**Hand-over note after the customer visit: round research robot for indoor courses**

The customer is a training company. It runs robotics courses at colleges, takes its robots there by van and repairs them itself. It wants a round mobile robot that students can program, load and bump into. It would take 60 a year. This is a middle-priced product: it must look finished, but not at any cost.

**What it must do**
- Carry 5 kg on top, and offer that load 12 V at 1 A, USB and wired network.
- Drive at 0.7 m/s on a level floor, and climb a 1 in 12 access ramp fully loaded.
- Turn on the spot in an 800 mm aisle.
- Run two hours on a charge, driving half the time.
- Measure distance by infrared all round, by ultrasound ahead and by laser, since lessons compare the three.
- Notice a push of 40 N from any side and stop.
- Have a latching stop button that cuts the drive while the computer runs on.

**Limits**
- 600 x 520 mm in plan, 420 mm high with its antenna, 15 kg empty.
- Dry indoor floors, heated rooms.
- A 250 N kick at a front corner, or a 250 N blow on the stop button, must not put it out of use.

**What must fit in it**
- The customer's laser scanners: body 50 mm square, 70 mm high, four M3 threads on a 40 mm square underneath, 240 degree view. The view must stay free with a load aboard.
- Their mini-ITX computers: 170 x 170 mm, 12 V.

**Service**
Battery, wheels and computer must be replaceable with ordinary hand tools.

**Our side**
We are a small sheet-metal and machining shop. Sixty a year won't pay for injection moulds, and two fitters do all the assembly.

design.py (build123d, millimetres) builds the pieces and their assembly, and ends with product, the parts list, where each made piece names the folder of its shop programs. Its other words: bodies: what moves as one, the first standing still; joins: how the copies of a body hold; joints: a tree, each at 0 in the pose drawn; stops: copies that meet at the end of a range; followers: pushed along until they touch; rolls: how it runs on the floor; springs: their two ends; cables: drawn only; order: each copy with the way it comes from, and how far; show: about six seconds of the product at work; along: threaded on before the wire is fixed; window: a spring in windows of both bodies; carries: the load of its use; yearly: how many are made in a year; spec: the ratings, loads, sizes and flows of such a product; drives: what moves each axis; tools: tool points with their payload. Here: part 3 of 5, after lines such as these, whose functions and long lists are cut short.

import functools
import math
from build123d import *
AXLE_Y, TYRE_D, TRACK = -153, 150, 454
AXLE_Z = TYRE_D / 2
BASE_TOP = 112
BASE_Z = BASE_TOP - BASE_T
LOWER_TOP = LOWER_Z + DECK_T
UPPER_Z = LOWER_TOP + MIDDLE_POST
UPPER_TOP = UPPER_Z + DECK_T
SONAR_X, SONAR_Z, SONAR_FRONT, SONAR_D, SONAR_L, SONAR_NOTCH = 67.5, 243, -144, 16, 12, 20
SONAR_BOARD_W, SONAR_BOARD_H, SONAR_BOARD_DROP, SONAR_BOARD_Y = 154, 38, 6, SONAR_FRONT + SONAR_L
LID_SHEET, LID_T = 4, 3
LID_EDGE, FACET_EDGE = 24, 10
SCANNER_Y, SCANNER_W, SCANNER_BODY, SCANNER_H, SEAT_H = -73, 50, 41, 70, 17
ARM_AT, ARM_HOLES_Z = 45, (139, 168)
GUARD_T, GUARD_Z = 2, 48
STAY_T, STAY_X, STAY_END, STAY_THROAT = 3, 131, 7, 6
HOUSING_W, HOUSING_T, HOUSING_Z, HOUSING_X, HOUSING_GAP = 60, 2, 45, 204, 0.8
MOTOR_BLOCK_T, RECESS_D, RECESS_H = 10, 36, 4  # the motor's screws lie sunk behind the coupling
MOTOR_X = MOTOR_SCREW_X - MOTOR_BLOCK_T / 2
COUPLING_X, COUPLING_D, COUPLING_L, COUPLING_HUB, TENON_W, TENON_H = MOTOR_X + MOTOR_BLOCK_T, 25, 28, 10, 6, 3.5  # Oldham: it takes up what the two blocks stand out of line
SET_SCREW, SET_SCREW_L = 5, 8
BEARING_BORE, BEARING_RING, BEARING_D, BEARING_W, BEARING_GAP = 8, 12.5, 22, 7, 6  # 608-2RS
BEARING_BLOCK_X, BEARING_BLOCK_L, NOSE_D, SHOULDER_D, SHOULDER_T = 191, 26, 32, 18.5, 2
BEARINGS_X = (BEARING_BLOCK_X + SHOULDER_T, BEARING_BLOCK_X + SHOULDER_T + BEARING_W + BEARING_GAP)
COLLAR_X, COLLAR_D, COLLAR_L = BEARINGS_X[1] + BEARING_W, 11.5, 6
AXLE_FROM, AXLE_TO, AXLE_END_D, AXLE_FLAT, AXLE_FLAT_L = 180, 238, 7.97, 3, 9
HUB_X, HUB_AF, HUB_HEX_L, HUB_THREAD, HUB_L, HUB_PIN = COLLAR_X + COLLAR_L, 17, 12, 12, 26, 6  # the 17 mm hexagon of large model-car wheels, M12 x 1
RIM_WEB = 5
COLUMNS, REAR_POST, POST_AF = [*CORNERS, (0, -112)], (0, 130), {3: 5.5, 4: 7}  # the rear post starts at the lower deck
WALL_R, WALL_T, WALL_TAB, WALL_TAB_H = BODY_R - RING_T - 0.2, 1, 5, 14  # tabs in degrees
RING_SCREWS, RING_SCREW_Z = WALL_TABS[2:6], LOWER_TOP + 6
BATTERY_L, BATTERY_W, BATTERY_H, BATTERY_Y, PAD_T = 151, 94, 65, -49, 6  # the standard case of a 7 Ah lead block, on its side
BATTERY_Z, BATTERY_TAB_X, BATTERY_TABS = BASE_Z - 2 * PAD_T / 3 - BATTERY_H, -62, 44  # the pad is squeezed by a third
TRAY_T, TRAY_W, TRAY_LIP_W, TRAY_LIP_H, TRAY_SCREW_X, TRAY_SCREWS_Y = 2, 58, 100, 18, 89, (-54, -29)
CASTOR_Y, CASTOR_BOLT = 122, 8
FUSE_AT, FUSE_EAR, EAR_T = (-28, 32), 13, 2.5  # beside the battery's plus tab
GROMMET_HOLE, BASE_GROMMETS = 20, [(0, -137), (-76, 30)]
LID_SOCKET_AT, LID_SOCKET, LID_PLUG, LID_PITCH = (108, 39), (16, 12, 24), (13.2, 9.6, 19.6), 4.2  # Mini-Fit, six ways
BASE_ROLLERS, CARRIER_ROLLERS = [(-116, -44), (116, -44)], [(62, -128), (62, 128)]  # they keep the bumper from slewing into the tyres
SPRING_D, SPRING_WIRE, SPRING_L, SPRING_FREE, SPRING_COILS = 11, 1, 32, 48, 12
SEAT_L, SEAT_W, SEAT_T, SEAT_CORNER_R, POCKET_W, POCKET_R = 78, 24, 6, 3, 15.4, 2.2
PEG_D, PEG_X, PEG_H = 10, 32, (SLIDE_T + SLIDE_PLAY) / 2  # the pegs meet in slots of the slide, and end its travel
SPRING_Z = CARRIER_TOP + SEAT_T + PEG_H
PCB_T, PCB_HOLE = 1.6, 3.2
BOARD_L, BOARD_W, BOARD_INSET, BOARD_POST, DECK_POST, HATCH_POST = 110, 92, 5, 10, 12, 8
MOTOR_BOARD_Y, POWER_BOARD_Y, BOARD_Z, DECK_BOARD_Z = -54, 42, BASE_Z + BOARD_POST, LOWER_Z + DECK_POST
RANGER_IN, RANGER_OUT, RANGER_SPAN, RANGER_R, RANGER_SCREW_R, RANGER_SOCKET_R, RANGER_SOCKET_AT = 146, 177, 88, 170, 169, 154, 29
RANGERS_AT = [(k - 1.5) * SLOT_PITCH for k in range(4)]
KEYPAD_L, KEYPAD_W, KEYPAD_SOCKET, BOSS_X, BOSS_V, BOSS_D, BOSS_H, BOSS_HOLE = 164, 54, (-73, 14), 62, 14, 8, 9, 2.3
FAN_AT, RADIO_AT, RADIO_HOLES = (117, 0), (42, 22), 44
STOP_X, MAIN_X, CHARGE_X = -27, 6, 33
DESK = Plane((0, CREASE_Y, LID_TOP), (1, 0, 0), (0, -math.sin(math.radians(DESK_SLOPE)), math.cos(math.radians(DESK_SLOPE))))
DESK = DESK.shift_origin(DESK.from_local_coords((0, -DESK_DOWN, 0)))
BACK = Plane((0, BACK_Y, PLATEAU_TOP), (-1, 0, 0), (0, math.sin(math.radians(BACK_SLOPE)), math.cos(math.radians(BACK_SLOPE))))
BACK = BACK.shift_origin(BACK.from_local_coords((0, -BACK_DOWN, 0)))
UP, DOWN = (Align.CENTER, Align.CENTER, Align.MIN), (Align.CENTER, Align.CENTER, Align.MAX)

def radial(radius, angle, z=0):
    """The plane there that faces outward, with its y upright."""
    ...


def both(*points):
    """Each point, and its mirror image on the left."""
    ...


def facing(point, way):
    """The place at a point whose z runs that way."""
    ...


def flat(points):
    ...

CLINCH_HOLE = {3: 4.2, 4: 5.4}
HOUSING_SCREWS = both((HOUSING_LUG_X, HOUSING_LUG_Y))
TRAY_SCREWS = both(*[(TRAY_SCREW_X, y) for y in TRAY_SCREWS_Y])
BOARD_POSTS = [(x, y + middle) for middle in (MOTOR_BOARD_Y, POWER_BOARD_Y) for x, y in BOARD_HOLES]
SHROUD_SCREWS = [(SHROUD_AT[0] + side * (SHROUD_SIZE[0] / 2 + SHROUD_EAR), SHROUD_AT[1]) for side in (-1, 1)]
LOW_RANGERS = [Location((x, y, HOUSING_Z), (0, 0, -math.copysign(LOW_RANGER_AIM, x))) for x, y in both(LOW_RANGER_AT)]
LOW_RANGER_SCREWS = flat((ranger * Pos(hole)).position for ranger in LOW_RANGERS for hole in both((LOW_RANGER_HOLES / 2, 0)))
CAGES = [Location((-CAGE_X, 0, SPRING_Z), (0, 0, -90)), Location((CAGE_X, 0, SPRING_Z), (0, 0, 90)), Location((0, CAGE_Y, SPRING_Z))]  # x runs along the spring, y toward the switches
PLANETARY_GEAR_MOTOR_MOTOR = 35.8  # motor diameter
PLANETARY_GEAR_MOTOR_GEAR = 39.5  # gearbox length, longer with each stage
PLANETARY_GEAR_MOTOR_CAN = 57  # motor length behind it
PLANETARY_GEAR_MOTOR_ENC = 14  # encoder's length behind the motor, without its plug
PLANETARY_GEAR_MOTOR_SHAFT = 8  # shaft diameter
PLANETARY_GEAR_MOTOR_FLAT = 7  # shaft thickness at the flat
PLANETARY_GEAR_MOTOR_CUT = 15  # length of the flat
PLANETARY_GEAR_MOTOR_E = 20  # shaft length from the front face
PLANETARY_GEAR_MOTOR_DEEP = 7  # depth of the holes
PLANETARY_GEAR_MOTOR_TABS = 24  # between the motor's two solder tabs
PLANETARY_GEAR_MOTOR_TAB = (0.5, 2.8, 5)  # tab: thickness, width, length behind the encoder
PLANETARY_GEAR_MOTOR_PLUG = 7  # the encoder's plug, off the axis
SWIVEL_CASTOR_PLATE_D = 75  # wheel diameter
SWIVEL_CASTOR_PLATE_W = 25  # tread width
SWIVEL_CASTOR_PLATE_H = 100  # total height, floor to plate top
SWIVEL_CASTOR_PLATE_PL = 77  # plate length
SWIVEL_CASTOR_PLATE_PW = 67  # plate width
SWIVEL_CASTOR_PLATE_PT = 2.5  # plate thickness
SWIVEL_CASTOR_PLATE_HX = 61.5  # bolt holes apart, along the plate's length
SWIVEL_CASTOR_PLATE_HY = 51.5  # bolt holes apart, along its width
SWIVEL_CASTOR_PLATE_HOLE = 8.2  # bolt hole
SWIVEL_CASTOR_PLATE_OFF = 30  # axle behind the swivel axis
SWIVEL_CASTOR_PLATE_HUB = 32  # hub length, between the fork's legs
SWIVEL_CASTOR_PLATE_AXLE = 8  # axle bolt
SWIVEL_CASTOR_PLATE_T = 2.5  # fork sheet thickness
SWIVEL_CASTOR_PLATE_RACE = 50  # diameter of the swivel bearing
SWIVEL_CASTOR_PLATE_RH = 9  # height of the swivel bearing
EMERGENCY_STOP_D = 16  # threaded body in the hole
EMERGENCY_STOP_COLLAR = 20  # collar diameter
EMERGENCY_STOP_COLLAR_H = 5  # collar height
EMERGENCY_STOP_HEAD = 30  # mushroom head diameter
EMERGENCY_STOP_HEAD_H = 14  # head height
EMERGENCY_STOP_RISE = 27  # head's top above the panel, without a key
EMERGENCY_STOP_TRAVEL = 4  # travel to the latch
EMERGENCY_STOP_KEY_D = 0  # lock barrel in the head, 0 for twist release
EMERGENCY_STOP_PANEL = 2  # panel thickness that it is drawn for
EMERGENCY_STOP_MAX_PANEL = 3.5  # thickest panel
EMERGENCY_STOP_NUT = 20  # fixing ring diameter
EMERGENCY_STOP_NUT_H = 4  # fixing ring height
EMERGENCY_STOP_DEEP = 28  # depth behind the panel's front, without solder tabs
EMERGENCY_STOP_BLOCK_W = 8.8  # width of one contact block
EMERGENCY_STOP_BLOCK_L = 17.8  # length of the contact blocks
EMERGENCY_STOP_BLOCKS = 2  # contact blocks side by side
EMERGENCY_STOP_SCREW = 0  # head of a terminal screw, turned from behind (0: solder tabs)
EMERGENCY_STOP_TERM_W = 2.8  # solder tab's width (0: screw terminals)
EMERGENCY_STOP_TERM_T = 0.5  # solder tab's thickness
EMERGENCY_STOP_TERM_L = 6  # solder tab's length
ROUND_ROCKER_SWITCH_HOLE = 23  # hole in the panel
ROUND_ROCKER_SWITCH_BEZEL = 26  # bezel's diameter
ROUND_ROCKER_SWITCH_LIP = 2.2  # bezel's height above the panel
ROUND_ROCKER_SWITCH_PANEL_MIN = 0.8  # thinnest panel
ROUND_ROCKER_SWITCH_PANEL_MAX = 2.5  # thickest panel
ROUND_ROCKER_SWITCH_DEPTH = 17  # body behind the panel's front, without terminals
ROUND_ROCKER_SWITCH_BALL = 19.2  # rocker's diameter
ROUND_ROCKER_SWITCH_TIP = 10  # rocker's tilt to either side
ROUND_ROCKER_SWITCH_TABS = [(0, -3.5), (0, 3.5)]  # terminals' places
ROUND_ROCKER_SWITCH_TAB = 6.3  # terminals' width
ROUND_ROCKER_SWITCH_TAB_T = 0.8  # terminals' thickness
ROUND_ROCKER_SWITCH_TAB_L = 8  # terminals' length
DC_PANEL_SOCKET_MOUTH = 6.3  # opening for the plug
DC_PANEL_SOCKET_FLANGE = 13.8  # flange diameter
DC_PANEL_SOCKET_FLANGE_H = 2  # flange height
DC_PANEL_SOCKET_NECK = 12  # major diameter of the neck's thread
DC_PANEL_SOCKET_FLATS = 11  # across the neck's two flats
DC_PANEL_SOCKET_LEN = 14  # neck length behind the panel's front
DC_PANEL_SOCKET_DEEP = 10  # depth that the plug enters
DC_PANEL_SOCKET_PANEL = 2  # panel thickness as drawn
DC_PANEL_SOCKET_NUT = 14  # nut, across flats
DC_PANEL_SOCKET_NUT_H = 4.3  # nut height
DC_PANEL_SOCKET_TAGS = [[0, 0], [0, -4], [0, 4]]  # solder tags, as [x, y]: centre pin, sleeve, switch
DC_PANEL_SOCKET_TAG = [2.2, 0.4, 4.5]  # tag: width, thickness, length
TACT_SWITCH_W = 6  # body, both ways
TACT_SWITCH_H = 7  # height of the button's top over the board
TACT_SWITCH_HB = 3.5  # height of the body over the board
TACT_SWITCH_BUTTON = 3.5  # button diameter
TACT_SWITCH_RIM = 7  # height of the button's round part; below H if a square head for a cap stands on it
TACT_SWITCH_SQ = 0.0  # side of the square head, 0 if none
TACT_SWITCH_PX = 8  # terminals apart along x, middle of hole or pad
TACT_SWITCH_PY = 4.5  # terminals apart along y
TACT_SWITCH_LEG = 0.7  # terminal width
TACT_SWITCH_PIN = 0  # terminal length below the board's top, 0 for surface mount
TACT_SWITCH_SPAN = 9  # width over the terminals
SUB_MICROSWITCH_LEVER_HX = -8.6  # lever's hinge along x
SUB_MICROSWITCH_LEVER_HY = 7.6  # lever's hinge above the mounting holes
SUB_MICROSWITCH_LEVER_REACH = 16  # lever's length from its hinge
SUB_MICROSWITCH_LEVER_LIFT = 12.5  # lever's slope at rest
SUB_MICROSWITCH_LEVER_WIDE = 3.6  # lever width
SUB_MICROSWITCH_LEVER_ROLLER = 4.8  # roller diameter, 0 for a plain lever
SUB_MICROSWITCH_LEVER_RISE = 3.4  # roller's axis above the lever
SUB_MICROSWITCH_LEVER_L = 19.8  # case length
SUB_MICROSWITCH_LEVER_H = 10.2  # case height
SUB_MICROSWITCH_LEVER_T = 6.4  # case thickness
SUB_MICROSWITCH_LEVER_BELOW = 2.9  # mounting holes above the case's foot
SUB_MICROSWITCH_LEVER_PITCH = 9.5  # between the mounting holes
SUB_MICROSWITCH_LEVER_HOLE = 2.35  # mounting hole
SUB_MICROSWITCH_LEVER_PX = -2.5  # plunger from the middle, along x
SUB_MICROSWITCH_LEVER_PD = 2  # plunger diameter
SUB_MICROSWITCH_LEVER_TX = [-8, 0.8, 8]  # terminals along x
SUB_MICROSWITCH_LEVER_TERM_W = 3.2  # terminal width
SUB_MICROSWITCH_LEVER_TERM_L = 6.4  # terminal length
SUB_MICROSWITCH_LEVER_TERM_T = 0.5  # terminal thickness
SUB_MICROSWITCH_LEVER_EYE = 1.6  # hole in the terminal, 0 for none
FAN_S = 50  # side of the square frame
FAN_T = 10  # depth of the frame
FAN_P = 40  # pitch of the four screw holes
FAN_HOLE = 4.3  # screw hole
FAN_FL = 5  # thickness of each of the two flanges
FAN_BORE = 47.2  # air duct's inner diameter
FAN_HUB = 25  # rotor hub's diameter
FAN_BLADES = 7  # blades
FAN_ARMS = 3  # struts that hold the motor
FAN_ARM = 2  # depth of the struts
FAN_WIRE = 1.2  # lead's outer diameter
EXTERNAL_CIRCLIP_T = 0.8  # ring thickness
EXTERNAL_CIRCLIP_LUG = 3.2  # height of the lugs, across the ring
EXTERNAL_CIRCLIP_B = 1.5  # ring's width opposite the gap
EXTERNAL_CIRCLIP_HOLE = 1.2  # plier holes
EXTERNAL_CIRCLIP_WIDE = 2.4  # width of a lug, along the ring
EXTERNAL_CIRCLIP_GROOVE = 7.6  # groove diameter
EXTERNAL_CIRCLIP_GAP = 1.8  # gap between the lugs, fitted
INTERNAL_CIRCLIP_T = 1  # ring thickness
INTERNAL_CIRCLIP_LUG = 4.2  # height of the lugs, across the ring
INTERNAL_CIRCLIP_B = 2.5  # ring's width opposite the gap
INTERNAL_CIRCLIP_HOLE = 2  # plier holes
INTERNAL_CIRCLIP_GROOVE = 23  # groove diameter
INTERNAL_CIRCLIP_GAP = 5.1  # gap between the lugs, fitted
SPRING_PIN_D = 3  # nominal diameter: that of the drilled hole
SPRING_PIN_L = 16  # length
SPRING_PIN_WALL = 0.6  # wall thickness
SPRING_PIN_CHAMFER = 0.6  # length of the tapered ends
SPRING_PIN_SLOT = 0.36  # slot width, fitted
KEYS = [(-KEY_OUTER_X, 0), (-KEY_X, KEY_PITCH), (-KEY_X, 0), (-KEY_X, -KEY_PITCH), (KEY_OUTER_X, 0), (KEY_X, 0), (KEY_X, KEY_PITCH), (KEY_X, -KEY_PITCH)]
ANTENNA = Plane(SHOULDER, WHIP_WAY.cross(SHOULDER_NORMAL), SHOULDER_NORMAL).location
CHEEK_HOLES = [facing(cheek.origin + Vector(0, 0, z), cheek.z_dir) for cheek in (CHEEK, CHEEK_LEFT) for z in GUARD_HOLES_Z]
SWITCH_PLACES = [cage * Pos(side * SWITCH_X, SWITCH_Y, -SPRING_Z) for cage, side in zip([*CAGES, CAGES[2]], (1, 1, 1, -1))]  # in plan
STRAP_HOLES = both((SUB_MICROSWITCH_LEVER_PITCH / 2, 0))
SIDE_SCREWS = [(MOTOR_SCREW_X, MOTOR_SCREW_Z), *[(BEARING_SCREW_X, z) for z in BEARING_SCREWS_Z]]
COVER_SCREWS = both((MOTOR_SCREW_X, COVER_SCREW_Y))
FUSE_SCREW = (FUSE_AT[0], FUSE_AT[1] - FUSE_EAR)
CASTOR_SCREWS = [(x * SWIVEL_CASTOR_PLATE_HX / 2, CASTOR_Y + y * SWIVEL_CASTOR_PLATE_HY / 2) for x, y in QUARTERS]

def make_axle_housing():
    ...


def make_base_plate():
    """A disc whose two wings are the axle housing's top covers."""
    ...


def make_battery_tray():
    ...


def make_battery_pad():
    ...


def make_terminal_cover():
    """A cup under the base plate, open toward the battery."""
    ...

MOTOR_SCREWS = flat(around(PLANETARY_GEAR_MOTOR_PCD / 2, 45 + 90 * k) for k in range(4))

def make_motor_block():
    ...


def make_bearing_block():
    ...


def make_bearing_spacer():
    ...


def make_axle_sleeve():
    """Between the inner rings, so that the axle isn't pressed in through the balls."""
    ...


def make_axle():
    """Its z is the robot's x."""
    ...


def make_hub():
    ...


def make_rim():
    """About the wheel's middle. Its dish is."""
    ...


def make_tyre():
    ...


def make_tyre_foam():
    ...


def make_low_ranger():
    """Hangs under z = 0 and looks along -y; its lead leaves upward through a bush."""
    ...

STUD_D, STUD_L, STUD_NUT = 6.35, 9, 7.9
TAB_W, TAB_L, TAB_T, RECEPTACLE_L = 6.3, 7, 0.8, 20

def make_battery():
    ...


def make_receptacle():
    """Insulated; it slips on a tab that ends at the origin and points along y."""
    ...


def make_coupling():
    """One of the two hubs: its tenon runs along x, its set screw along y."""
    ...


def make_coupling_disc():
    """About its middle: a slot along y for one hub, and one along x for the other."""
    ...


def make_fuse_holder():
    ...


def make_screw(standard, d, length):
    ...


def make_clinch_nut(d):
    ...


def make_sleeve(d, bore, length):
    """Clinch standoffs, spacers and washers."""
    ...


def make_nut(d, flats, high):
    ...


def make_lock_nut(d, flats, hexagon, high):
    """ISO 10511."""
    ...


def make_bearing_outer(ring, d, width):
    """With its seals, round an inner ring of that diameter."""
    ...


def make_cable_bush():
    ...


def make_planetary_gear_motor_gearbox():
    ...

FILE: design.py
def make_planetary_gear_motor_motor():
    end = -PLANETARY_GEAR_MOTOR_GEAR - PLANETARY_GEAR_MOTOR_CAN
    with BuildPart() as motor:
        with Locations((0, 0, end + PLANETARY_GEAR_MOTOR_CAN / 2)):
            Cylinder(PLANETARY_GEAR_MOTOR_MOTOR / 2, PLANETARY_GEAR_MOTOR_CAN)
        fillet(motor.edges().group_by(Axis.Z)[0], PLANETARY_GEAR_MOTOR_MOTOR * 0.03)
        with Locations((0, 0, end + PLANETARY_GEAR_MOTOR_CAN * 0.45)):
            Cylinder(PLANETARY_GEAR_MOTOR_MOTOR / 2 + 0.08, PLANETARY_GEAR_MOTOR_CAN * 0.6)  # flux ring rolled round the can
        with Locations((0, 0, end - PLANETARY_GEAR_MOTOR_ENC / 2)):
            Cylinder(PLANETARY_GEAR_MOTOR_MOTOR * 0.45, PLANETARY_GEAR_MOTOR_ENC)  # encoder under its cap
        with Locations((0, -PLANETARY_GEAR_MOTOR_PLUG, end - PLANETARY_GEAR_MOTOR_ENC - 2)):
            Box(10, 5, 5)  # JST PH, four ways, for the encoder alone
        with Locations((0, -PLANETARY_GEAR_MOTOR_PLUG, end - PLANETARY_GEAR_MOTOR_ENC - 3)):
            Box(9, 3.6, 4, mode=Mode.SUBTRACT)
        with Locations(*both((PLANETARY_GEAR_MOTOR_TABS / 2, 0, end - PLANETARY_GEAR_MOTOR_ENC))):
            Box(*PLANETARY_GEAR_MOTOR_TAB, align=DOWN)  # the motor's own tabs stand out through the cap
    return motor.part


def make_planetary_gear_motor_shaft():
    with BuildPart() as shaft:
        with Locations((0, 0, (PLANETARY_GEAR_MOTOR_E - PLANETARY_GEAR_MOTOR_DEEP) / 2)):
            Cylinder(PLANETARY_GEAR_MOTOR_SHAFT / 2, PLANETARY_GEAR_MOTOR_E + PLANETARY_GEAR_MOTOR_DEEP)
        chamfer(shaft.edges().group_by(Axis.Z)[-1], 0.4)
        with Locations((PLANETARY_GEAR_MOTOR_FLAT, 0, PLANETARY_GEAR_MOTOR_E - PLANETARY_GEAR_MOTOR_CUT / 2)):
            Box(PLANETARY_GEAR_MOTOR_SHAFT, PLANETARY_GEAR_MOTOR_SHAFT, PLANETARY_GEAR_MOTOR_CUT, mode=Mode.SUBTRACT)  # the flat
    return shaft.part


def make_swivel_castor_plate_plate():
    with BuildPart() as plate:
        with Locations((0, 0, -SWIVEL_CASTOR_PLATE_PT / 2)):
            Box(SWIVEL_CASTOR_PLATE_PL, SWIVEL_CASTOR_PLATE_PW, SWIVEL_CASTOR_PLATE_PT)
        fillet(plate.edges().filter_by(Axis.Z), 2.5 * SWIVEL_CASTOR_PLATE_PT)
        with GridLocations(SWIVEL_CASTOR_PLATE_HX, SWIVEL_CASTOR_PLATE_HY, 2, 2):
            Hole(SWIVEL_CASTOR_PLATE_HOLE / 2)
        with Locations((0, 0, -SWIVEL_CASTOR_PLATE_PT)):  # upper ball race
            Cone(0.36 * SWIVEL_CASTOR_PLATE_RACE, 0.46 * SWIVEL_CASTOR_PLATE_RACE, 0.45 * SWIVEL_CASTOR_PLATE_RH, rotation=(180, 0, 0), align=(Align.CENTER, Align.CENTER, Align.MIN))
        floor = SWIVEL_CASTOR_PLATE_PT + SWIVEL_CASTOR_PLATE_RH + SWIVEL_CASTOR_PLATE_T
        with Locations((0, 0, -floor / 2 - 0.2)):  # king pin, riveted under the fork
            Cylinder(SWIVEL_CASTOR_PLATE_AXLE / 2 + 1, floor + 0.4 - SWIVEL_CASTOR_PLATE_PT)
        with Locations((0, 0, -floor - 0.2)):
            Cone(0.8 * SWIVEL_CASTOR_PLATE_AXLE + 1, 0.6 * SWIVEL_CASTOR_PLATE_AXLE, 0.3 * SWIVEL_CASTOR_PLATE_AXLE, rotation=(180, 0, 0), align=(Align.CENTER, Align.CENTER, Align.MIN))
        Cylinder(0.8 * SWIVEL_CASTOR_PLATE_AXLE, SWIVEL_CASTOR_PLATE_PT, mode=Mode.SUBTRACT)  # the pin's head lies sunk in the plate
    return plate.part


def make_swivel_castor_plate_fork():
    top, axle = -SWIVEL_CASTOR_PLATE_PT - SWIVEL_CASTOR_PLATE_RH, SWIVEL_CASTOR_PLATE_D / 2 - SWIVEL_CASTOR_PLATE_H
    with BuildPart() as fork:
        with BuildSketch(Plane.YZ):  # bent sheet: a crown and two legs
            with Locations((0, top - SWIVEL_CASTOR_PLATE_H)):
                RectangleRounded(SWIVEL_CASTOR_PLATE_HUB + 2 * SWIVEL_CASTOR_PLATE_T, 2 * SWIVEL_CASTOR_PLATE_H, 2.5 * SWIVEL_CASTOR_PLATE_T)
                RectangleRounded(SWIVEL_CASTOR_PLATE_HUB, 2 * SWIVEL_CASTOR_PLATE_H - 2 * SWIVEL_CASTOR_PLATE_T, 1.5 * SWIVEL_CASTOR_PLATE_T, mode=Mode.SUBTRACT)
        extrude(amount=2 * SWIVEL_CASTOR_PLATE_D, both=True)
        with BuildSketch(Plane.XZ):  # outline from the side
            with Locations((-SWIVEL_CASTOR_PLATE_OFF, axle)):
                Circle(1.3 * SWIVEL_CASTOR_PLATE_AXLE)
            with Locations((0, top - SWIVEL_CASTOR_PLATE_RH / 2)):
                Rectangle(SWIVEL_CASTOR_PLATE_RACE, SWIVEL_CASTOR_PLATE_RH)
            make_hull()
        extrude(amount=SWIVEL_CASTOR_PLATE_D, both=True, mode=Mode.INTERSECT)
        with Locations((0, 0, top)):  # lower ball race
            Cone(SWIVEL_CASTOR_PLATE_RACE / 2, 0.46 * SWIVEL_CASTOR_PLATE_RACE, 0.5 * SWIVEL_CASTOR_PLATE_RH, align=(Align.CENTER, Align.CENTER, Align.MIN))
        with Locations((0, 0, top)):
            Cylinder(SWIVEL_CASTOR_PLATE_AXLE / 2 + 1.1, 3 * SWIVEL_CASTOR_PLATE_RH, mode=Mode.SUBTRACT)
        with Locations(Location((-SWIVEL_CASTOR_PLATE_OFF, 0, axle), (90, 0, 0))):
            Cylinder(SWIVEL_CASTOR_PLATE_AXLE / 2, SWIVEL_CASTOR_PLATE_HUB + 2 * SWIVEL_CASTOR_PLATE_T + 1.6 * SWIVEL_CASTOR_PLATE_AXLE)
        for side in (-1, 1):  # bolt head and nut
            with BuildSketch(Plane((-SWIVEL_CASTOR_PLATE_OFF, side * (SWIVEL_CASTOR_PLATE_HUB / 2 + SWIVEL_CASTOR_PLATE_T), axle), (1, 0, 0), (0, side, 0))):
                RegularPolygon(0.8 * SWIVEL_CASTOR_PLATE_AXLE, 6, major_radius=False)
            extrude(amount=0.65 * SWIVEL_CASTOR_PLATE_AXLE)
    return fork.part


def make_swivel_castor_plate_wheel():
    with BuildPart() as wheel:
        with Locations(Location((-SWIVEL_CASTOR_PLATE_OFF, 0, SWIVEL_CASTOR_PLATE_D / 2 - SWIVEL_CASTOR_PLATE_H), (90, 0, 0))):
            Cylinder(SWIVEL_CASTOR_PLATE_D / 2, SWIVEL_CASTOR_PLATE_W)
        fillet(wheel.edges().filter_by(GeomType.CIRCLE), 0.16 * SWIVEL_CASTOR_PLATE_W)
        for side in (-1, 1):
            with Locations(Location((-SWIVEL_CASTOR_PLATE_OFF, side * SWIVEL_CASTOR_PLATE_W / 2, SWIVEL_CASTOR_PLATE_D / 2 - SWIVEL_CASTOR_PLATE_H), (90, 0, 0))):
                Cylinder(0.38 * SWIVEL_CASTOR_PLATE_D, 0.06 * SWIVEL_CASTOR_PLATE_W, mode=Mode.SUBTRACT)  # the rim lies in from the tread
                Cylinder(0.33 * SWIVEL_CASTOR_PLATE_D, 0.6 * SWIVEL_CASTOR_PLATE_W, mode=Mode.SUBTRACT)
        with Locations(Location((-SWIVEL_CASTOR_PLATE_OFF, 0, SWIVEL_CASTOR_PLATE_D / 2 - SWIVEL_CASTOR_PLATE_H), (90, 0, 0))):
            Cylinder(0.9 * SWIVEL_CASTOR_PLATE_AXLE + 2, SWIVEL_CASTOR_PLATE_HUB - 0.4)
            Cylinder(SWIVEL_CASTOR_PLATE_AXLE / 2 + 0.1, 2 * SWIVEL_CASTOR_PLATE_HUB, mode=Mode.SUBTRACT)
    return wheel.part


def make_emergency_stop_body():
    with BuildPart() as body:
        Cylinder(EMERGENCY_STOP_COLLAR / 2, EMERGENCY_STOP_COLLAR_H, align=(Align.CENTER, Align.CENTER, Align.MIN))
        fillet(body.edges().group_by(Axis.Z)[-1], 1.2)
        Cylinder(EMERGENCY_STOP_D / 2, EMERGENCY_STOP_MAX_PANEL + EMERGENCY_STOP_NUT_H + 2, rotation=(180, 0, 0), align=(Align.CENTER, Align.CENTER, Align.MIN))
        with Locations((0, 0, EMERGENCY_STOP_COLLAR_H)):
            Cylinder(0.41 * EMERGENCY_STOP_D + 0.15, 2 * EMERGENCY_STOP_TRAVEL + 2, mode=Mode.SUBTRACT)  # the head's stem slides here
    return body.part


def make_emergency_stop_head():
    with BuildPart() as head:
        with Locations((0, 0, EMERGENCY_STOP_RISE - EMERGENCY_STOP_HEAD_H / 2)):
            Cylinder(EMERGENCY_STOP_HEAD / 2, EMERGENCY_STOP_HEAD_H)
        fillet(head.edges().group_by(Axis.Z)[-1], 0.5 * EMERGENCY_STOP_HEAD_H)
        fillet(head.edges().group_by(Axis.Z)[0], 1.5)
        with Locations((0, 0, EMERGENCY_STOP_COLLAR_H - 0.8)):
            Cylinder(0.41 * EMERGENCY_STOP_D, EMERGENCY_STOP_RISE - EMERGENCY_STOP_COLLAR_H - 2, align=(Align.CENTER, Align.CENTER, Align.MIN))
        if EMERGENCY_STOP_KEY_D:
            with Locations((0, 0, EMERGENCY_STOP_RISE - 1)):
                Cylinder(EMERGENCY_STOP_KEY_D / 2, 5, align=(Align.CENTER, Align.CENTER, Align.MIN))
            with Locations((0, 0, EMERGENCY_STOP_RISE + 4)):
                Box(2, 0.55 * EMERGENCY_STOP_KEY_D, 6, mode=Mode.SUBTRACT)  # keyway
        else:
            with BuildSketch(Plane.XY.offset(EMERGENCY_STOP_RISE)):  # arrows that show the way to turn
                for a in (0, 120, 240):
                    SlotArc(CenterArc((0, 0), 0.19 * EMERGENCY_STOP_HEAD, a, 60), 0.035 * EMERGENCY_STOP_HEAD)
                    with Locations(Location((0.19 * EMERGENCY_STOP_HEAD * math.cos(math.radians(a)), 0.19 * EMERGENCY_STOP_HEAD * math.sin(math.radians(a)), 0), (0, 0, a + 30))):
                        RegularPolygon(0.07 * EMERGENCY_STOP_HEAD, 3)
            extrude(amount=-0.7, mode=Mode.SUBTRACT)
    return head.part


def make_emergency_stop_nut():
    with BuildPart() as nut:
        with Locations((0, 0, -EMERGENCY_STOP_PANEL - EMERGENCY_STOP_NUT_H / 2)):
            Cylinder(EMERGENCY_STOP_NUT / 2, EMERGENCY_STOP_NUT_H)
            with PolarLocations(EMERGENCY_STOP_NUT / 2, 12):
                Cylinder(0.05 * EMERGENCY_STOP_NUT, EMERGENCY_STOP_NUT_H, mode=Mode.SUBTRACT)
            Cylinder(EMERGENCY_STOP_D / 2, EMERGENCY_STOP_NUT_H, mode=Mode.SUBTRACT)
    return nut.part


def make_emergency_stop_contacts():
    top = -EMERGENCY_STOP_MAX_PANEL - EMERGENCY_STOP_NUT_H - 2
    with BuildPart() as contacts:
        with Locations((0, 0, top - 3)):
            Box(EMERGENCY_STOP_COLLAR, EMERGENCY_STOP_COLLAR, 6)  # coupling on the body's end
        fillet(contacts.edges().filter_by(Axis.Z), 2)
        with Locations((0, 0, (top - 6 - EMERGENCY_STOP_DEEP) / 2)):
            with GridLocations(EMERGENCY_STOP_BLOCK_W, 0, EMERGENCY_STOP_BLOCKS, 1):
                Box(EMERGENCY_STOP_BLOCK_W - 0.3, EMERGENCY_STOP_BLOCK_L, EMERGENCY_STOP_DEEP + top - 6)
        if EMERGENCY_STOP_SCREW:
            with GridLocations(EMERGENCY_STOP_BLOCK_W, EMERGENCY_STOP_BLOCK_L, EMERGENCY_STOP_BLOCKS, 2):
                with Locations((0, 0, 8 - EMERGENCY_STOP_DEEP)):
                    Box(4.5, 12, 4.5, mode=Mode.SUBTRACT)  # the wire goes in at the block's end
            with GridLocations(EMERGENCY_STOP_BLOCK_W, EMERGENCY_STOP_BLOCK_L - 10, EMERGENCY_STOP_BLOCKS, 2):
                with Locations((0, 0, -EMERGENCY_STOP_DEEP)):
                    Cylinder(EMERGENCY_STOP_SCREW / 2 + 0.5, 6, mode=Mode.SUBTRACT)
                with Locations((0, 0, 2.2 - EMERGENCY_STOP_DEEP)):
                    Cylinder(EMERGENCY_STOP_SCREW / 2, 2.4)  # terminal screw, sunk
                with Locations((0, 0, 1 - EMERGENCY_STOP_DEEP)):
                    Box(EMERGENCY_STOP_SCREW, 1, 1.6, mode=Mode.SUBTRACT)
        else:
            with Locations((0, 0, -EMERGENCY_STOP_DEEP - EMERGENCY_STOP_TERM_L / 2)):
                with GridLocations(EMERGENCY_STOP_BLOCK_W, EMERGENCY_STOP_BLOCK_L - 1.6 * EMERGENCY_STOP_TERM_W, EMERGENCY_STOP_BLOCKS, 2):
                    Box(EMERGENCY_STOP_TERM_W, EMERGENCY_STOP_TERM_T, EMERGENCY_STOP_TERM_L)
    return contacts.part

def make_round_rocker_switch_body():
    r, down = ROUND_ROCKER_SWITCH_HOLE / 2 - 0.15, (Align.CENTER, Align.CENTER, Align.MAX)
    with BuildPart() as body:
        Cylinder(ROUND_ROCKER_SWITCH_BEZEL / 2, ROUND_ROCKER_SWITCH_LIP, align=(Align.CENTER, Align.CENTER, Align.MIN))
        fillet(body.edges().group_by(Axis.Z)[-1], ROUND_ROCKER_SWITCH_LIP / 2)
        Cylinder(r, ROUND_ROCKER_SWITCH_DEPTH, align=down)
        with BuildSketch(Plane.XZ):
            for s in (-1, 1):
                with BuildLine():
                    Polyline((s * (r - 1), -ROUND_ROCKER_SWITCH_PANEL_MIN), (s * (r + 0.15), -ROUND_ROCKER_SWITCH_PANEL_MIN), (s * (r + 0.9), -ROUND_ROCKER_SWITCH_PANEL_MAX - 0.4), (s * (r - 0.2), -ROUND_ROCKER_SWITCH_DEPTH + 1), (s * (r - 1), -ROUND_ROCKER_SWITCH_DEPTH + 1), close=True)
                make_face()
        extrude(amount=2.5, both=True)  # sprung wings: their slope grips the hole's back edge at any panel thickness
        Sphere(ROUND_ROCKER_SWITCH_BALL / 2 + 0.2, mode=Mode.SUBTRACT)  # the seat that the rocker tips in
        with Locations(*[(x, y, 0.5 - ROUND_ROCKER_SWITCH_DEPTH) for x, y in ROUND_ROCKER_SWITCH_TABS]):
            Box(ROUND_ROCKER_SWITCH_TAB, ROUND_ROCKER_SWITCH_TAB_T, ROUND_ROCKER_SWITCH_TAB_L + 0.5, align=down)
        with Locations(*[Location((x, y, 3 - ROUND_ROCKER_SWITCH_DEPTH - ROUND_ROCKER_SWITCH_TAB_L), (90, 0, 0)) for x, y in ROUND_ROCKER_SWITCH_TABS]):
            Cylinder(ROUND_ROCKER_SWITCH_TAB / 6, 2, mode=Mode.SUBTRACT)
    return body.part


def make_round_rocker_switch_rocker():
    r, up = ROUND_ROCKER_SWITCH_BALL / 2, ROUND_ROCKER_SWITCH_LIP - 0.2
    with BuildPart() as rocker:
        with Locations(Location((0, 0, 0), (ROUND_ROCKER_SWITCH_TIP, 0, 0))):
            Sphere(r)  # a ball cut to a rocker, so that it tips in its seat without a gap
            with Locations((0, 0, -r / 2)):
                Box(2 * r, 2 * r, r, align=(Align.CENTER, Align.CENTER, Align.MAX), mode=Mode.SUBTRACT)
            for side, align in ((1, Align.MIN), (-1, Align.MAX)):
                with Locations(Location((0, 0, up), (side * ROUND_ROCKER_SWITCH_TIP, 0, 0))):
                    Box(3 * r, 3 * r, 2 * r, align=(Align.CENTER, align, Align.MIN), mode=Mode.SUBTRACT)
            with Locations(Location((0, 0, up), (ROUND_ROCKER_SWITCH_TIP, 0, 0))):
                with Locations((0, r / 2, 0)):
                    Box(r / 12, r / 3, 0.4, mode=Mode.SUBTRACT)  # I
            with Locations(Location((0, 0, up), (-ROUND_ROCKER_SWITCH_TIP, 0, 0))):
                with Locations((0, -r / 2, 0)):
                    Torus(r / 6, r / 24, mode=Mode.SUBTRACT)  # O
    return rocker.part


def make_dc_panel_socket_body():
    with BuildPart() as body:
        Cylinder(DC_PANEL_SOCKET_NECK / 2, DC_PANEL_SOCKET_LEN, align=(Align.CENTER, Align.CENTER, Align.MAX))
        Box(DC_PANEL_SOCKET_NECK, DC_PANEL_SOCKET_FLATS, 2 * DC_PANEL_SOCKET_LEN, mode=Mode.INTERSECT)  # two flats keep it from turning
        Cylinder(DC_PANEL_SOCKET_FLANGE / 2, DC_PANEL_SOCKET_FLANGE_H, align=(Align.CENTER, Align.CENTER, Align.MIN))
        chamfer(body.edges().group_by(Axis.Z)[-1], 0.5)
        with Locations((0, 0, DC_PANEL_SOCKET_FLANGE_H)):
            Cylinder(DC_PANEL_SOCKET_MOUTH / 2, DC_PANEL_SOCKET_DEEP, align=(Align.CENTER, Align.CENTER, Align.MAX), mode=Mode.SUBTRACT)
    return body.part


def make_dc_panel_socket_metal(pin):
    wide, thick, long = DC_PANEL_SOCKET_TAG
    with BuildPart() as metal:
        with Locations((0, 0, DC_PANEL_SOCKET_FLANGE_H - DC_PANEL_SOCKET_DEEP)):
            Cylinder(pin / 2, DC_PANEL_SOCKET_DEEP - 1, align=(Align.CENTER, Align.CENTER, Align.MIN))
        fillet(metal.edges().group_by(Axis.Z)[-1], 0.3 * pin)
        for x, y in DC_PANEL_SOCKET_TAGS:
            with Locations((x, y, -DC_PANEL_SOCKET_LEN - long / 2)):
                Box(wide, thick, long)
            with Locations(Location((x, y, -DC_PANEL_SOCKET_LEN - 0.65 * long), (90, 0, 0))):
                Cylinder(0.28 * wide, 2, mode=Mode.SUBTRACT)  # wire eye
    return metal.part


def make_dc_panel_socket_nut():
    with BuildPart() as nut:
        with BuildSketch(Plane.XY.offset(-DC_PANEL_SOCKET_PANEL)):
            RegularPolygon(DC_PANEL_SOCKET_NUT / 2, 6, major_radius=False, rotation=30)
            Circle(DC_PANEL_SOCKET_NECK / 2 + 0.02, mode=Mode.SUBTRACT)
        extrude(amount=-DC_PANEL_SOCKET_NUT_H)
    return nut.part


def make_tact_switch_body():
    side, pin = TACT_SWITCH_W / 2, TACT_SWITCH_PX / 2
    leg = [(side - 0.3, 1), (side - 0.3, 1.3), (side + 0.7, 1.3), (side + 0.7, 0.3), (TACT_SWITCH_SPAN / 2, 0.3), (TACT_SWITCH_SPAN / 2, 0), (side + 0.4, 0), (side + 0.4, 1)]
    if TACT_SWITCH_PIN:  # kinked, so that it holds in the board until it is soldered
        leg = [(side - 0.3, 1), (side - 0.3, 1.3), (pin + 0.15, 1.3), (pin + 0.15, 0), (TACT_SWITCH_SPAN / 2, -1), (pin + 0.15, -2), (pin + 0.1, -TACT_SWITCH_PIN),
               (pin - 0.1, -TACT_SWITCH_PIN), (pin - 0.15, -2), (TACT_SWITCH_SPAN / 2 - 0.3, -1), (pin - 0.15, 0), (pin - 0.15, 1)]
    with BuildPart() as body:
        with Locations((0, 0, (TACT_SWITCH_HB - 0.4) / 2)):
            Box(TACT_SWITCH_W, TACT_SWITCH_W, TACT_SWITCH_HB - 0.4)
        with Locations((0, 0, TACT_SWITCH_HB - 0.2)):
            Box(TACT_SWITCH_W - 0.3, TACT_SWITCH_W - 0.3, 0.4)  # the steel cover
        with Locations(*[(s * 0.38 * TACT_SWITCH_W, t * 0.38 * TACT_SWITCH_W, TACT_SWITCH_HB + 0.1) for s in (-1, 1) for t in (-1, 1)]):
            Cylinder(0.07 * TACT_SWITCH_W, 0.2)  # the pegs that rivet it on
        with Locations((0, 0, TACT_SWITCH_HB)):
            Cylinder(TACT_SWITCH_BUTTON / 2 + 0.1, 2.6, mode=Mode.SUBTRACT)
        for y in (-TACT_SWITCH_PY / 2, TACT_SWITCH_PY / 2):
            with BuildSketch(Plane.XZ.offset(y)):
                with BuildLine():
                    Polyline(*leg, close=True)
                make_face()
                mirror(about=Plane.YZ)
            extrude(amount=TACT_SWITCH_LEG / 2, both=True)
    return body.part


def make_tact_switch_button():
    with BuildPart() as button:
        with Locations((0, 0, TACT_SWITCH_HB - 0.8)):
            Cylinder(TACT_SWITCH_BUTTON / 2, TACT_SWITCH_RIM - TACT_SWITCH_HB + 0.8, align=(Align.CENTER, Align.CENTER, Align.MIN))
        chamfer(button.faces().sort_by(Axis.Z)[-1].edges(), 0.15)
        if TACT_SWITCH_SQ:
            with Locations((0, 0, (TACT_SWITCH_RIM + TACT_SWITCH_H) / 2)):
                Box(TACT_SWITCH_SQ, TACT_SWITCH_SQ, TACT_SWITCH_H - TACT_SWITCH_RIM)  # a cap presses onto it
    return button.part


def make_sub_microswitch_lever_case():
    top = SUB_MICROSWITCH_LEVER_H - SUB_MICROSWITCH_LEVER_BELOW
    with BuildPart() as case:
        with Locations((0, top - SUB_MICROSWITCH_LEVER_H / 2, SUB_MICROSWITCH_LEVER_T / 2)):
            Box(SUB_MICROSWITCH_LEVER_L, SUB_MICROSWITCH_LEVER_H, SUB_MICROSWITCH_LEVER_T)
        chamfer(case.edges().filter_by(Axis.Z), 0.4)
        with Locations((-SUB_MICROSWITCH_LEVER_PITCH / 2, 0, SUB_MICROSWITCH_LEVER_T / 2), (SUB_MICROSWITCH_LEVER_PITCH / 2, 0, SUB_MICROSWITCH_LEVER_T / 2)):
            Cylinder(SUB_MICROSWITCH_LEVER_HOLE / 2, SUB_MICROSWITCH_LEVER_T, mode=Mode.SUBTRACT)
        with Locations((SUB_MICROSWITCH_LEVER_PX, top - 1.4, SUB_MICROSWITCH_LEVER_T / 2)):
            Box(SUB_MICROSWITCH_LEVER_PD + 0.9, 2.8, SUB_MICROSWITCH_LEVER_PD + 0.1, mode=Mode.SUBTRACT)  # the plunger's guide
        with Locations((SUB_MICROSWITCH_LEVER_HX, SUB_MICROSWITCH_LEVER_HY, SUB_MICROSWITCH_LEVER_T / 2)):
            Cylinder(0.65, SUB_MICROSWITCH_LEVER_WIDE + 0.2, mode=Mode.SUBTRACT)  # groove for the lever's hinge
        with BuildSketch(Plane.XY.offset(SUB_MICROSWITCH_LEVER_T - 1.2)):
            with Locations((0, top - SUB_MICROSWITCH_LEVER_H / 2)):
                Rectangle(SUB_MICROSWITCH_LEVER_L, SUB_MICROSWITCH_LEVER_H)
                Rectangle(SUB_MICROSWITCH_LEVER_L - 0.4, SUB_MICROSWITCH_LEVER_H - 0.4, mode=Mode.SUBTRACT)
        extrude(amount=0.15, mode=Mode.SUBTRACT)  # joint of case and cover
    return case.part


def make_sub_microswitch_lever_lever():
    under = (SUB_MICROSWITCH_LEVER_PX - SUB_MICROSWITCH_LEVER_HX) * math.tan(math.radians(SUB_MICROSWITCH_LEVER_LIFT)) + SUB_MICROSWITCH_LEVER_HY  # the lever's height over the plunger
    foot = SUB_MICROSWITCH_LEVER_H - SUB_MICROSWITCH_LEVER_BELOW - 1
    with BuildPart() as lever:
        with Locations(Location((SUB_MICROSWITCH_LEVER_HX, SUB_MICROSWITCH_LEVER_HY, SUB_MICROSWITCH_LEVER_T / 2), (0, 0, SUB_MICROSWITCH_LEVER_LIFT))):
            Cylinder(0.6, SUB_MICROSWITCH_LEVER_WIDE)  # rolled end, the hinge
            with Locations((SUB_MICROSWITCH_LEVER_REACH / 2, 0, 0)):
                Box(SUB_MICROSWITCH_LEVER_REACH, 0.3, SUB_MICROSWITCH_LEVER_WIDE)
            if SUB_MICROSWITCH_LEVER_ROLLER:
                with Locations((SUB_MICROSWITCH_LEVER_REACH, SUB_MICROSWITCH_LEVER_RISE / 2 + 0.3, SUB_MICROSWITCH_LEVER_WIDE / 2 - 0.15), (SUB_MICROSWITCH_LEVER_REACH, SUB_MICROSWITCH_LEVER_RISE / 2 + 0.3, 0.15 - SUB_MICROSWITCH_LEVER_WIDE / 2)):
                    Box(2, SUB_MICROSWITCH_LEVER_RISE + 0.9, 0.3)  # ears
                with Locations((SUB_MICROSWITCH_LEVER_REACH, SUB_MICROSWITCH_LEVER_RISE, 0)):
                    Cylinder(SUB_MICROSWITCH_LEVER_ROLLER / 2, SUB_MICROSWITCH_LEVER_WIDE - 0.6)
                    Cylinder(0.6, SUB_MICROSWITCH_LEVER_WIDE + 0.4)
        with Locations(Location((SUB_MICROSWITCH_LEVER_PX, (under - 0.1 + foot) / 2, SUB_MICROSWITCH_LEVER_T / 2), (90, 0, 0))):
            Cylinder(SUB_MICROSWITCH_LEVER_PD / 2, under - 0.1 - foot)  # the plunger, which follows the lever
    return lever.part


def make_sub_microswitch_lever_terminals():
    with BuildPart() as tabs:
        with Locations(*[(x, -SUB_MICROSWITCH_LEVER_BELOW - SUB_MICROSWITCH_LEVER_TERM_L / 2, SUB_MICROSWITCH_LEVER_T / 2) for x in SUB_MICROSWITCH_LEVER_TX]):
            Box(SUB_MICROSWITCH_LEVER_TERM_T, SUB_MICROSWITCH_LEVER_TERM_L, SUB_MICROSWITCH_LEVER_TERM_W)
        if SUB_MICROSWITCH_LEVER_EYE:
            with Locations(*[Location((x, -SUB_MICROSWITCH_LEVER_BELOW - SUB_MICROSWITCH_LEVER_TERM_L + 2.2, SUB_MICROSWITCH_LEVER_T / 2), (0, 90, 0)) for x in SUB_MICROSWITCH_LEVER_TX]):
                Cylinder(SUB_MICROSWITCH_LEVER_EYE / 2, 2, mode=Mode.SUBTRACT)
    return tabs.part


def make_fan_frame():
    with BuildPart() as frame:
        with BuildSketch(Plane.XY, Plane.XY.offset(FAN_T - FAN_FL)):
            RectangleRounded(FAN_S, FAN_S, (FAN_S - FAN_P) * 0.42)
        extrude(amount=FAN_FL)
        with Locations((0, 0, FAN_T / 2)):
            Cylinder(FAN_S / 2 - 0.2, FAN_T)
            Cylinder(FAN_BORE / 2, FAN_T, mode=Mode.SUBTRACT)
        with Locations((0, 0, FAN_ARM / 2)):
            Cylinder(FAN_HUB / 2, FAN_ARM)  # motor's base, with the circuit board inside
        reach = (FAN_BORE + 1 - FAN_HUB) / 2 + 1
        for k in range(FAN_ARMS):
            with Locations(Location((0, 0, 0), (0, 0, 360 / FAN_ARMS * k - 90)) * Location((FAN_HUB / 2 - 1 + reach / 2, 0, FAN_ARM / 2))):
                Box(reach, 2 * FAN_WIRE + 1.4, FAN_ARM)
        with Locations(*[(x, y, FAN_T / 2) for x in (-FAN_P / 2, FAN_P / 2) for y in (-FAN_P / 2, FAN_P / 2)]):
            Cylinder(FAN_HOLE / 2, FAN_T, mode=Mode.SUBTRACT)
        with Locations((0, -FAN_HUB / 2 + 1 - FAN_S / 2, FAN_WIRE / 2)):
            Box(2 * FAN_WIRE + 0.1, FAN_S, FAN_WIRE + 0.1, mode=Mode.SUBTRACT)  # the leads' channel, out through the flange
    return frame.part


def make_fan_rotor():
    low, high = FAN_ARM + 0.4, FAN_T - 0.5
    tall, tip = high - low - 0.8, FAN_BORE / 2 - 0.012 * FAN_S - 0.1
    with BuildPart() as blade:
        for r, lean in ((FAN_HUB / 2 - 0.6, 48), (tip + 2, 28)):
            c, s = math.cos(math.radians(lean)), math.sin(math.radians(lean))
            half = tall / s / 2 * 0.94
            with BuildSketch(Plane((r, 0, (low + high) / 2), (0, c, s), (1, 0, 0))):
                with BuildLine():
                    ThreePointArc((-half, 0), (0, half * 0.14 + 0.5 + FAN_S / 150), (half, 0))
                    ThreePointArc((half, 0), (0, half * 0.14), (-half, 0))
                make_face()
        loft()
        with Locations((0, 0, (low + high) / 2)):
            Cylinder(tip, high - low, mode=Mode.INTERSECT)
    with BuildPart() as rotor:
        with Locations((0, 0, (low + high) / 2)):
            Cylinder(FAN_HUB / 2, high - low)
        fillet(rotor.edges().group_by(Axis.Z)[-1], FAN_HUB * 0.04)
        for k in range(FAN_BLADES):
            add(blade.part.rotate(Axis.Z, 360 / FAN_BLADES * k))
    return rotor.part


def make_fan_leads():
    start, end = -FAN_HUB / 2 + 0.9, -FAN_S / 2 - 12  # the first 12 mm of about 300
    with BuildPart() as leads:
        with Locations(*[Location((x, (start + end) / 2, FAN_WIRE / 2), (90, 0, 0)) for x in (-FAN_WIRE / 2, FAN_WIRE / 2)]):
            Cylinder(FAN_WIRE / 2 - 0.02, start - end)
    return leads.part


def make_external_circlip_ring():
    inner = EXTERNAL_CIRCLIP_GROOVE / 2  # it sits on the groove's floor
    across = EXTERNAL_CIRCLIP_GAP / 2 + EXTERNAL_CIRCLIP_WIDE / 2  # from the middle to a plier hole
    with BuildPart() as ring:
        with BuildSketch() as flat:
            with Locations((0, 0.2 * EXTERNAL_CIRCLIP_B)):
                Circle(inner + 0.8 * EXTERNAL_CIRCLIP_B)  # off centre: the ring thins towards its lugs
            with Locations((-across, -0.6 * inner), (across, -0.6 * inner)):
                Rectangle(EXTERNAL_CIRCLIP_WIDE, inner + EXTERNAL_CIRCLIP_LUG, align=(Align.CENTER, Align.MAX))
            Circle(inner + EXTERNAL_CIRCLIP_LUG, mode=Mode.INTERSECT)
            Circle(inner, mode=Mode.SUBTRACT)
            Rectangle(EXTERNAL_CIRCLIP_GAP, inner + 2 * EXTERNAL_CIRCLIP_LUG, align=(Align.CENTER, Align.MAX), mode=Mode.SUBTRACT)
            fillet(flat.vertices(), 0.15 * EXTERNAL_CIRCLIP_B)
            down = math.sqrt((inner + EXTERNAL_CIRCLIP_LUG - EXTERNAL_CIRCLIP_HOLE) ** 2 - across**2)
            with Locations((-across, -down), (across, -down)):
                Circle(EXTERNAL_CIRCLIP_HOLE / 2, mode=Mode.SUBTRACT)  # for the pliers
        extrude(amount=EXTERNAL_CIRCLIP_T)
    return ring.part


def make_internal_circlip_ring():
    outer = INTERNAL_CIRCLIP_GROOVE / 2  # it presses on the groove's floor
    reach, across = outer - INTERNAL_CIRCLIP_LUG + INTERNAL_CIRCLIP_HOLE, INTERNAL_CIRCLIP_GAP / 2 + INTERNAL_CIRCLIP_HOLE  # a plier hole from the middle of the ring, and of the gap
    turn = math.asin(across / reach)
    with BuildPart() as ring:
        with BuildSketch() as flat:
            Circle(outer + INTERNAL_CIRCLIP_B)
            with Locations((0, -0.2 * INTERNAL_CIRCLIP_B)):
                Circle(outer - 0.8 * INTERNAL_CIRCLIP_B, mode=Mode.SUBTRACT)  # off centre: the ring thins towards its lugs
            with Locations(Location((0, 0, 0), (0, 0, math.degrees(turn)))):
                with Locations((-INTERNAL_CIRCLIP_GAP / 4, -outer)):
                    Rectangle(2 * INTERNAL_CIRCLIP_HOLE + INTERNAL_CIRCLIP_GAP / 2, 2 * INTERNAL_CIRCLIP_LUG)
            mirror(about=Plane.YZ)
            Circle(outer, mode=Mode.INTERSECT)
            Rectangle(INTERNAL_CIRCLIP_GAP, 2 * outer, align=(Align.CENTER, Align.MAX), mode=Mode.SUBTRACT)
            fillet(flat.vertices(), 0.2 * INTERNAL_CIRCLIP_B)
            with Locations(*[(side * across, -reach * math.cos(turn)) for side in (-1, 1)]):
                Circle(INTERNAL_CIRCLIP_HOLE / 2, mode=Mode.SUBTRACT)  # for the pliers
        extrude(amount=INTERNAL_CIRCLIP_T)
    return ring.part


def make_spring_pin_pin():
    with BuildPart() as pin:
        with Locations((0, 0, -SPRING_PIN_L / 2)):
            Cylinder(SPRING_PIN_D / 2, SPRING_PIN_L)
            chamfer(pin.edges().filter_by(GeomType.CIRCLE), SPRING_PIN_CHAMFER, 0.5 * SPRING_PIN_WALL)
            Cylinder(SPRING_PIN_D / 2 - SPRING_PIN_WALL, SPRING_PIN_L, mode=Mode.SUBTRACT)
        with Locations((0, -SPRING_PIN_D / 2, -SPRING_PIN_L / 2)):
            Box(SPRING_PIN_SLOT, SPRING_PIN_D, SPRING_PIN_L, mode=Mode.SUBTRACT)
    return pin.part


# ---------------------------------------------------------------- Assembly

SIDES = (-1, 1)  # left, right
FLIP = Rot(0, 180, 0)
CASTOR = Pos(0, CASTOR_Y, SWIVEL_CASTOR_PLATE_H)
FORK = CASTOR * Rot(0, 0, -90)
POWER_BOARD, MOTOR_BOARD = Pos(0, POWER_BOARD_Y, BOARD_Z), Pos(0, MOTOR_BOARD_Y, BOARD_Z)
SONAR_BOARD = Plane((0, SONAR_BOARD_Y, SONAR_Z), (1, 0, 0), (0, 1, 0)).location
KEYPAD, PANEL = DESK.offset(-LID_T - BOSS_H - PCB_T).location, BACK.offset(-LID_T).location
RADIO, FAN, LID_LINK = Pos(*RADIO_AT, UPPER_Z + BOARD_POST), Pos(*FAN_AT, LOWER_TOP), Pos(*LID_SOCKET_AT, LOWER_TOP)
SCANNER, BATTERY, FUSE = Pos(0, SCANNER_Y, UPPER_TOP + SEAT_H), Pos(0, BATTERY_Y, BATTERY_Z + BATTERY_H / 2), Location((*FUSE_AT, BASE_Z), (0, 0, -90))
TABS = [BATTERY * Pos(BATTERY_TAB_X, BATTERY_W / 2 + TAB_L, side * BATTERY_TABS / 2) for side in (1, -1)]  # plus, minus
STOP, MAIN, CHARGE = (PANEL * Pos(x, 0) for x in (STOP_X, MAIN_X, CHARGE_X))
RANGERS = [Rot(0, 0, angle) * Pos(0, -RANGER_R, PCB_T) for angle in RANGERS_AT]
SONARS = [facing((x, SONAR_BOARD_Y, SONAR_Z), (0, -1, 0)) for x in (-SONAR_X, 0, SONAR_X)]
KEY_SWITCHES = [KEYPAD * Pos(*key, PCB_T) for key in KEYS]
SPRINGS = [cage * facing((-SPRING_L / 2, 0, 0), (1, 0, 0)) for cage in CAGES]
SWITCH_SCREWS, ROLLERS = flat((place * Pos(hole)).position for place in SWITCH_PLACES for hole in STRAP_HOLES), BASE_ROLLERS + CARRIER_ROLLERS
SEAT_TOP = SPRING_Z + PEG_H + SEAT_T
RING_NUTS = [radial(WALL_R - WALL_T, angle, RING_SCREW_Z).location * FLIP for angle in RING_SCREWS]
CHEEK_NUTS = [hole * Pos(0, 0, -GUARD_T - STAY_T) * FLIP for hole in CHEEK_HOLES]


def on_axle(x, turn=0):
    """The left and the right place on the axle, so far out: z runs outward and y up."""
    return [Location((0, AXLE_Y, AXLE_Z), (0, 0, 90 - 90 * side)) * Plane.YZ.offset(x).location * Rot(0, 0, turn) for side in SIDES]


COUPLING_HUBS = [*on_axle(COUPLING_X, -90), *[end * FLIP for end in on_axle(COUPLING_X + COUPLING_L)]]  # on the gearheads, on the axles
ANTENNA_NUT = ANTENNA * Pos(0, 0, -LID_T - STUD_NUT**2 / 8 / (LID_EDGE - LID_T)) * FLIP  # its rim seats in the shoulder's curve
SET_SCREWS = [hub * facing((0, AXLE_FLAT + SET_SCREW_L, COUPLING_HUB / 2), (0, 1, 0)) for hub in COUPLING_HUBS]


def above(points, z):
    return [Pos(x, y, z) for x, y in points]


def below(points, z):
    return [Pos(x, y, z) * FLIP for x, y in points]


def on_arms(radius, angles):
    return [radial(radius, angle, z).location for angle in angles for z in ARM_HOLES_Z]


def copies(places, piece):
    return [place * piece for place in places]


if __name__ == "__main__":
    button_3x6, button_3x8, button_3x10, button_4x8 = (make_screw("ISO7380", d, length) for d, length in ((3, 6), (3, 8), (3, 10), (4, 8)))
    standoff_10, standoff_12 = (make_sleeve(CLINCH_HOLE[3], 3, length) for length in (BOARD_POST, DECK_POST))
    assembly = Compound(children=[
        Location() * make_axle_housing(),  # Axle housing-1
        *copies(above(LOW_RANGER_SCREWS, HOUSING_Z + HOUSING_T), make_clinch_nut(3)),  # Low ranger nut
        *copies(LOW_RANGERS, make_low_ranger()),  # Low ranger
        *copies(below(LOW_RANGER_SCREWS, HOUSING_Z - EAR_T), button_3x8),  # Low ranger screw
        *copies(on_axle(MOTOR_X), make_motor_block()),  # Motor block
        *copies(on_axle(MOTOR_X, 180), make_planetary_gear_motor_gearbox()),  # Gearhead
        *copies(on_axle(MOTOR_X, 180), make_planetary_gear_motor_motor()),  # Motor
        *copies(on_axle(MOTOR_X), make_planetary_gear_motor_shaft()),  # Gearhead shaft
        *copies([face * Pos(hole) for face in on_axle(MOTOR_X + MOTOR_BLOCK_T - RECESS_H) for hole in MOTOR_SCREWS], make_screw("ISO4762", 3, 12)),  # Motor screw
        *copies(COUPLING_HUBS, make_coupling()),  # Coupling
        *copies(on_axle(COUPLING_X + COUPLING_L / 2), make_coupling_disc()),  # Coupling disc
        *copies(SET_SCREWS, make_screw("ISO4026", SET_SCREW, SET_SCREW_L)),  # Set screw
        *copies(on_axle(BEARING_BLOCK_X), make_bearing_block()),  # Bearing block
        *copies([place for x in BEARINGS_X for place in on_axle(x)], make_bearing_outer(BEARING_RING, BEARING_D, BEARING_W)),  # Bearing outer ring
        *copies([place for x in BEARINGS_X for place in on_axle(x)], make_sleeve(BEARING_RING, BEARING_BORE, BEARING_W)),  # Bearing inner ring
        *copies(on_axle(BEARINGS_X[0] + BEARING_W), make_bearing_spacer()),  # Bearing spacer
        *copies(on_axle(BEARINGS_X[0] + BEARING_W), make_axle_sleeve()),  # Axle sleeve
        *copies(on_axle(COLLAR_X), make_internal_circlip_ring()),  # Bore circlip
        *copies(on_axle(0), make_axle()),  # Axle
        *copies(on_axle(BEARINGS_X[0] - EXTERNAL_CIRCLIP_T), make_external_circlip_ring()),  # Shaft circlip
        *copies(on_axle(HUB_X), make_hub()),  # Hub
        *copies([end * facing((0, SPRING_PIN_L / 2, HUB_PIN), (0, 1, 0)) for end in on_axle(HUB_X)], make_spring_pin_pin()),  # Hub pin
        *copies(on_axle(TRACK / 2), make_rim()),  # Rim
        *copies(on_axle(TRACK / 2), make_tyre()),  # Tyre
        *copies(on_axle(TRACK / 2), make_tyre_foam()),  # Tyre foam
        *copies(on_axle(HUB_X + HUB_HEX_L + RIM_WEB), make_nut(HUB_THREAD, 18, 6)),  # Wheel nut
        *copies([facing((x, AXLE_Y + wall * HOUSING_W / 2, z), (0, wall, 0)) for wall in SIDES for x, z in both(*SIDE_SCREWS)], button_3x8),  # Housing screw

        Location() * make_base_plate(),  # Base plate-1
        *copies(above(HOUSING_SCREWS + TRAY_SCREWS + SHROUD_SCREWS, BASE_TOP), make_clinch_nut(4)),  # Plate nut
        *copies(below(COLUMNS, BASE_Z), make_clinch_nut(4)),  # Column nut
        *copies(above(BOARD_POSTS, BASE_Z), standoff_10),  # Plate standoff
        *copies(above(BASE_GROMMETS, BASE_TOP), make_cable_bush()),  # Cable bush
        *copies(above(COVER_SCREWS, BASE_TOP), make_screw("ISO10642", 3, 10)),  # Cover screw
        *copies(below(HOUSING_SCREWS, BASE_Z - HOUSING_T), button_4x8),  # Lug screw
        CASTOR * make_swivel_castor_plate_plate(),  # Castor plate-1
        FORK * make_swivel_castor_plate_fork(),  # Castor fork-1
        FORK * make_swivel_castor_plate_wheel(),  # Castor wheel-1
        *copies(above(CASTOR_SCREWS, SWIVEL_CASTOR_PLATE_H), make_sleeve(16, 8.4, BASE_Z - SWIVEL_CASTOR_PLATE_H)),  # Castor spacer
        *copies(above(CASTOR_SCREWS, BASE_TOP), make_screw("ISO7380", CASTOR_BOLT, 25)),  # Castor screw
        *copies(below(CASTOR_SCREWS, SWIVEL_CASTOR_PLATE_H - SWIVEL_CASTOR_PLATE_PT), make_lock_nut(CASTOR_BOLT, 13, 6.8, 9.2)),  # Castor nut
        Pos(0, BATTERY_Y, BASE_Z - PAD_T) * make_battery_pad(),  # Battery pad-1
        BATTERY * make_battery(),  # Battery-1
        *copies(TABS, make_receptacle()),  # Battery receptacle
        Location() * make_battery_tray(),  # Battery tray-1
        *copies(below(TRAY_SCREWS, BASE_Z - TRAY_T), button_4x8),  # Tray screw
        FUSE * make_fuse_holder(),  # Fuse holder-1
        *copies(below([FUSE_SCREW], BASE_Z - EAR_T), button_3x6),  # Fuse screw
        Location() * make_terminal_cover(),  # Terminal cover-1
        *copies(below(SHROUD_SCREWS, BASE_Z - EAR_T), button_4x8),  # Terminal cover screw
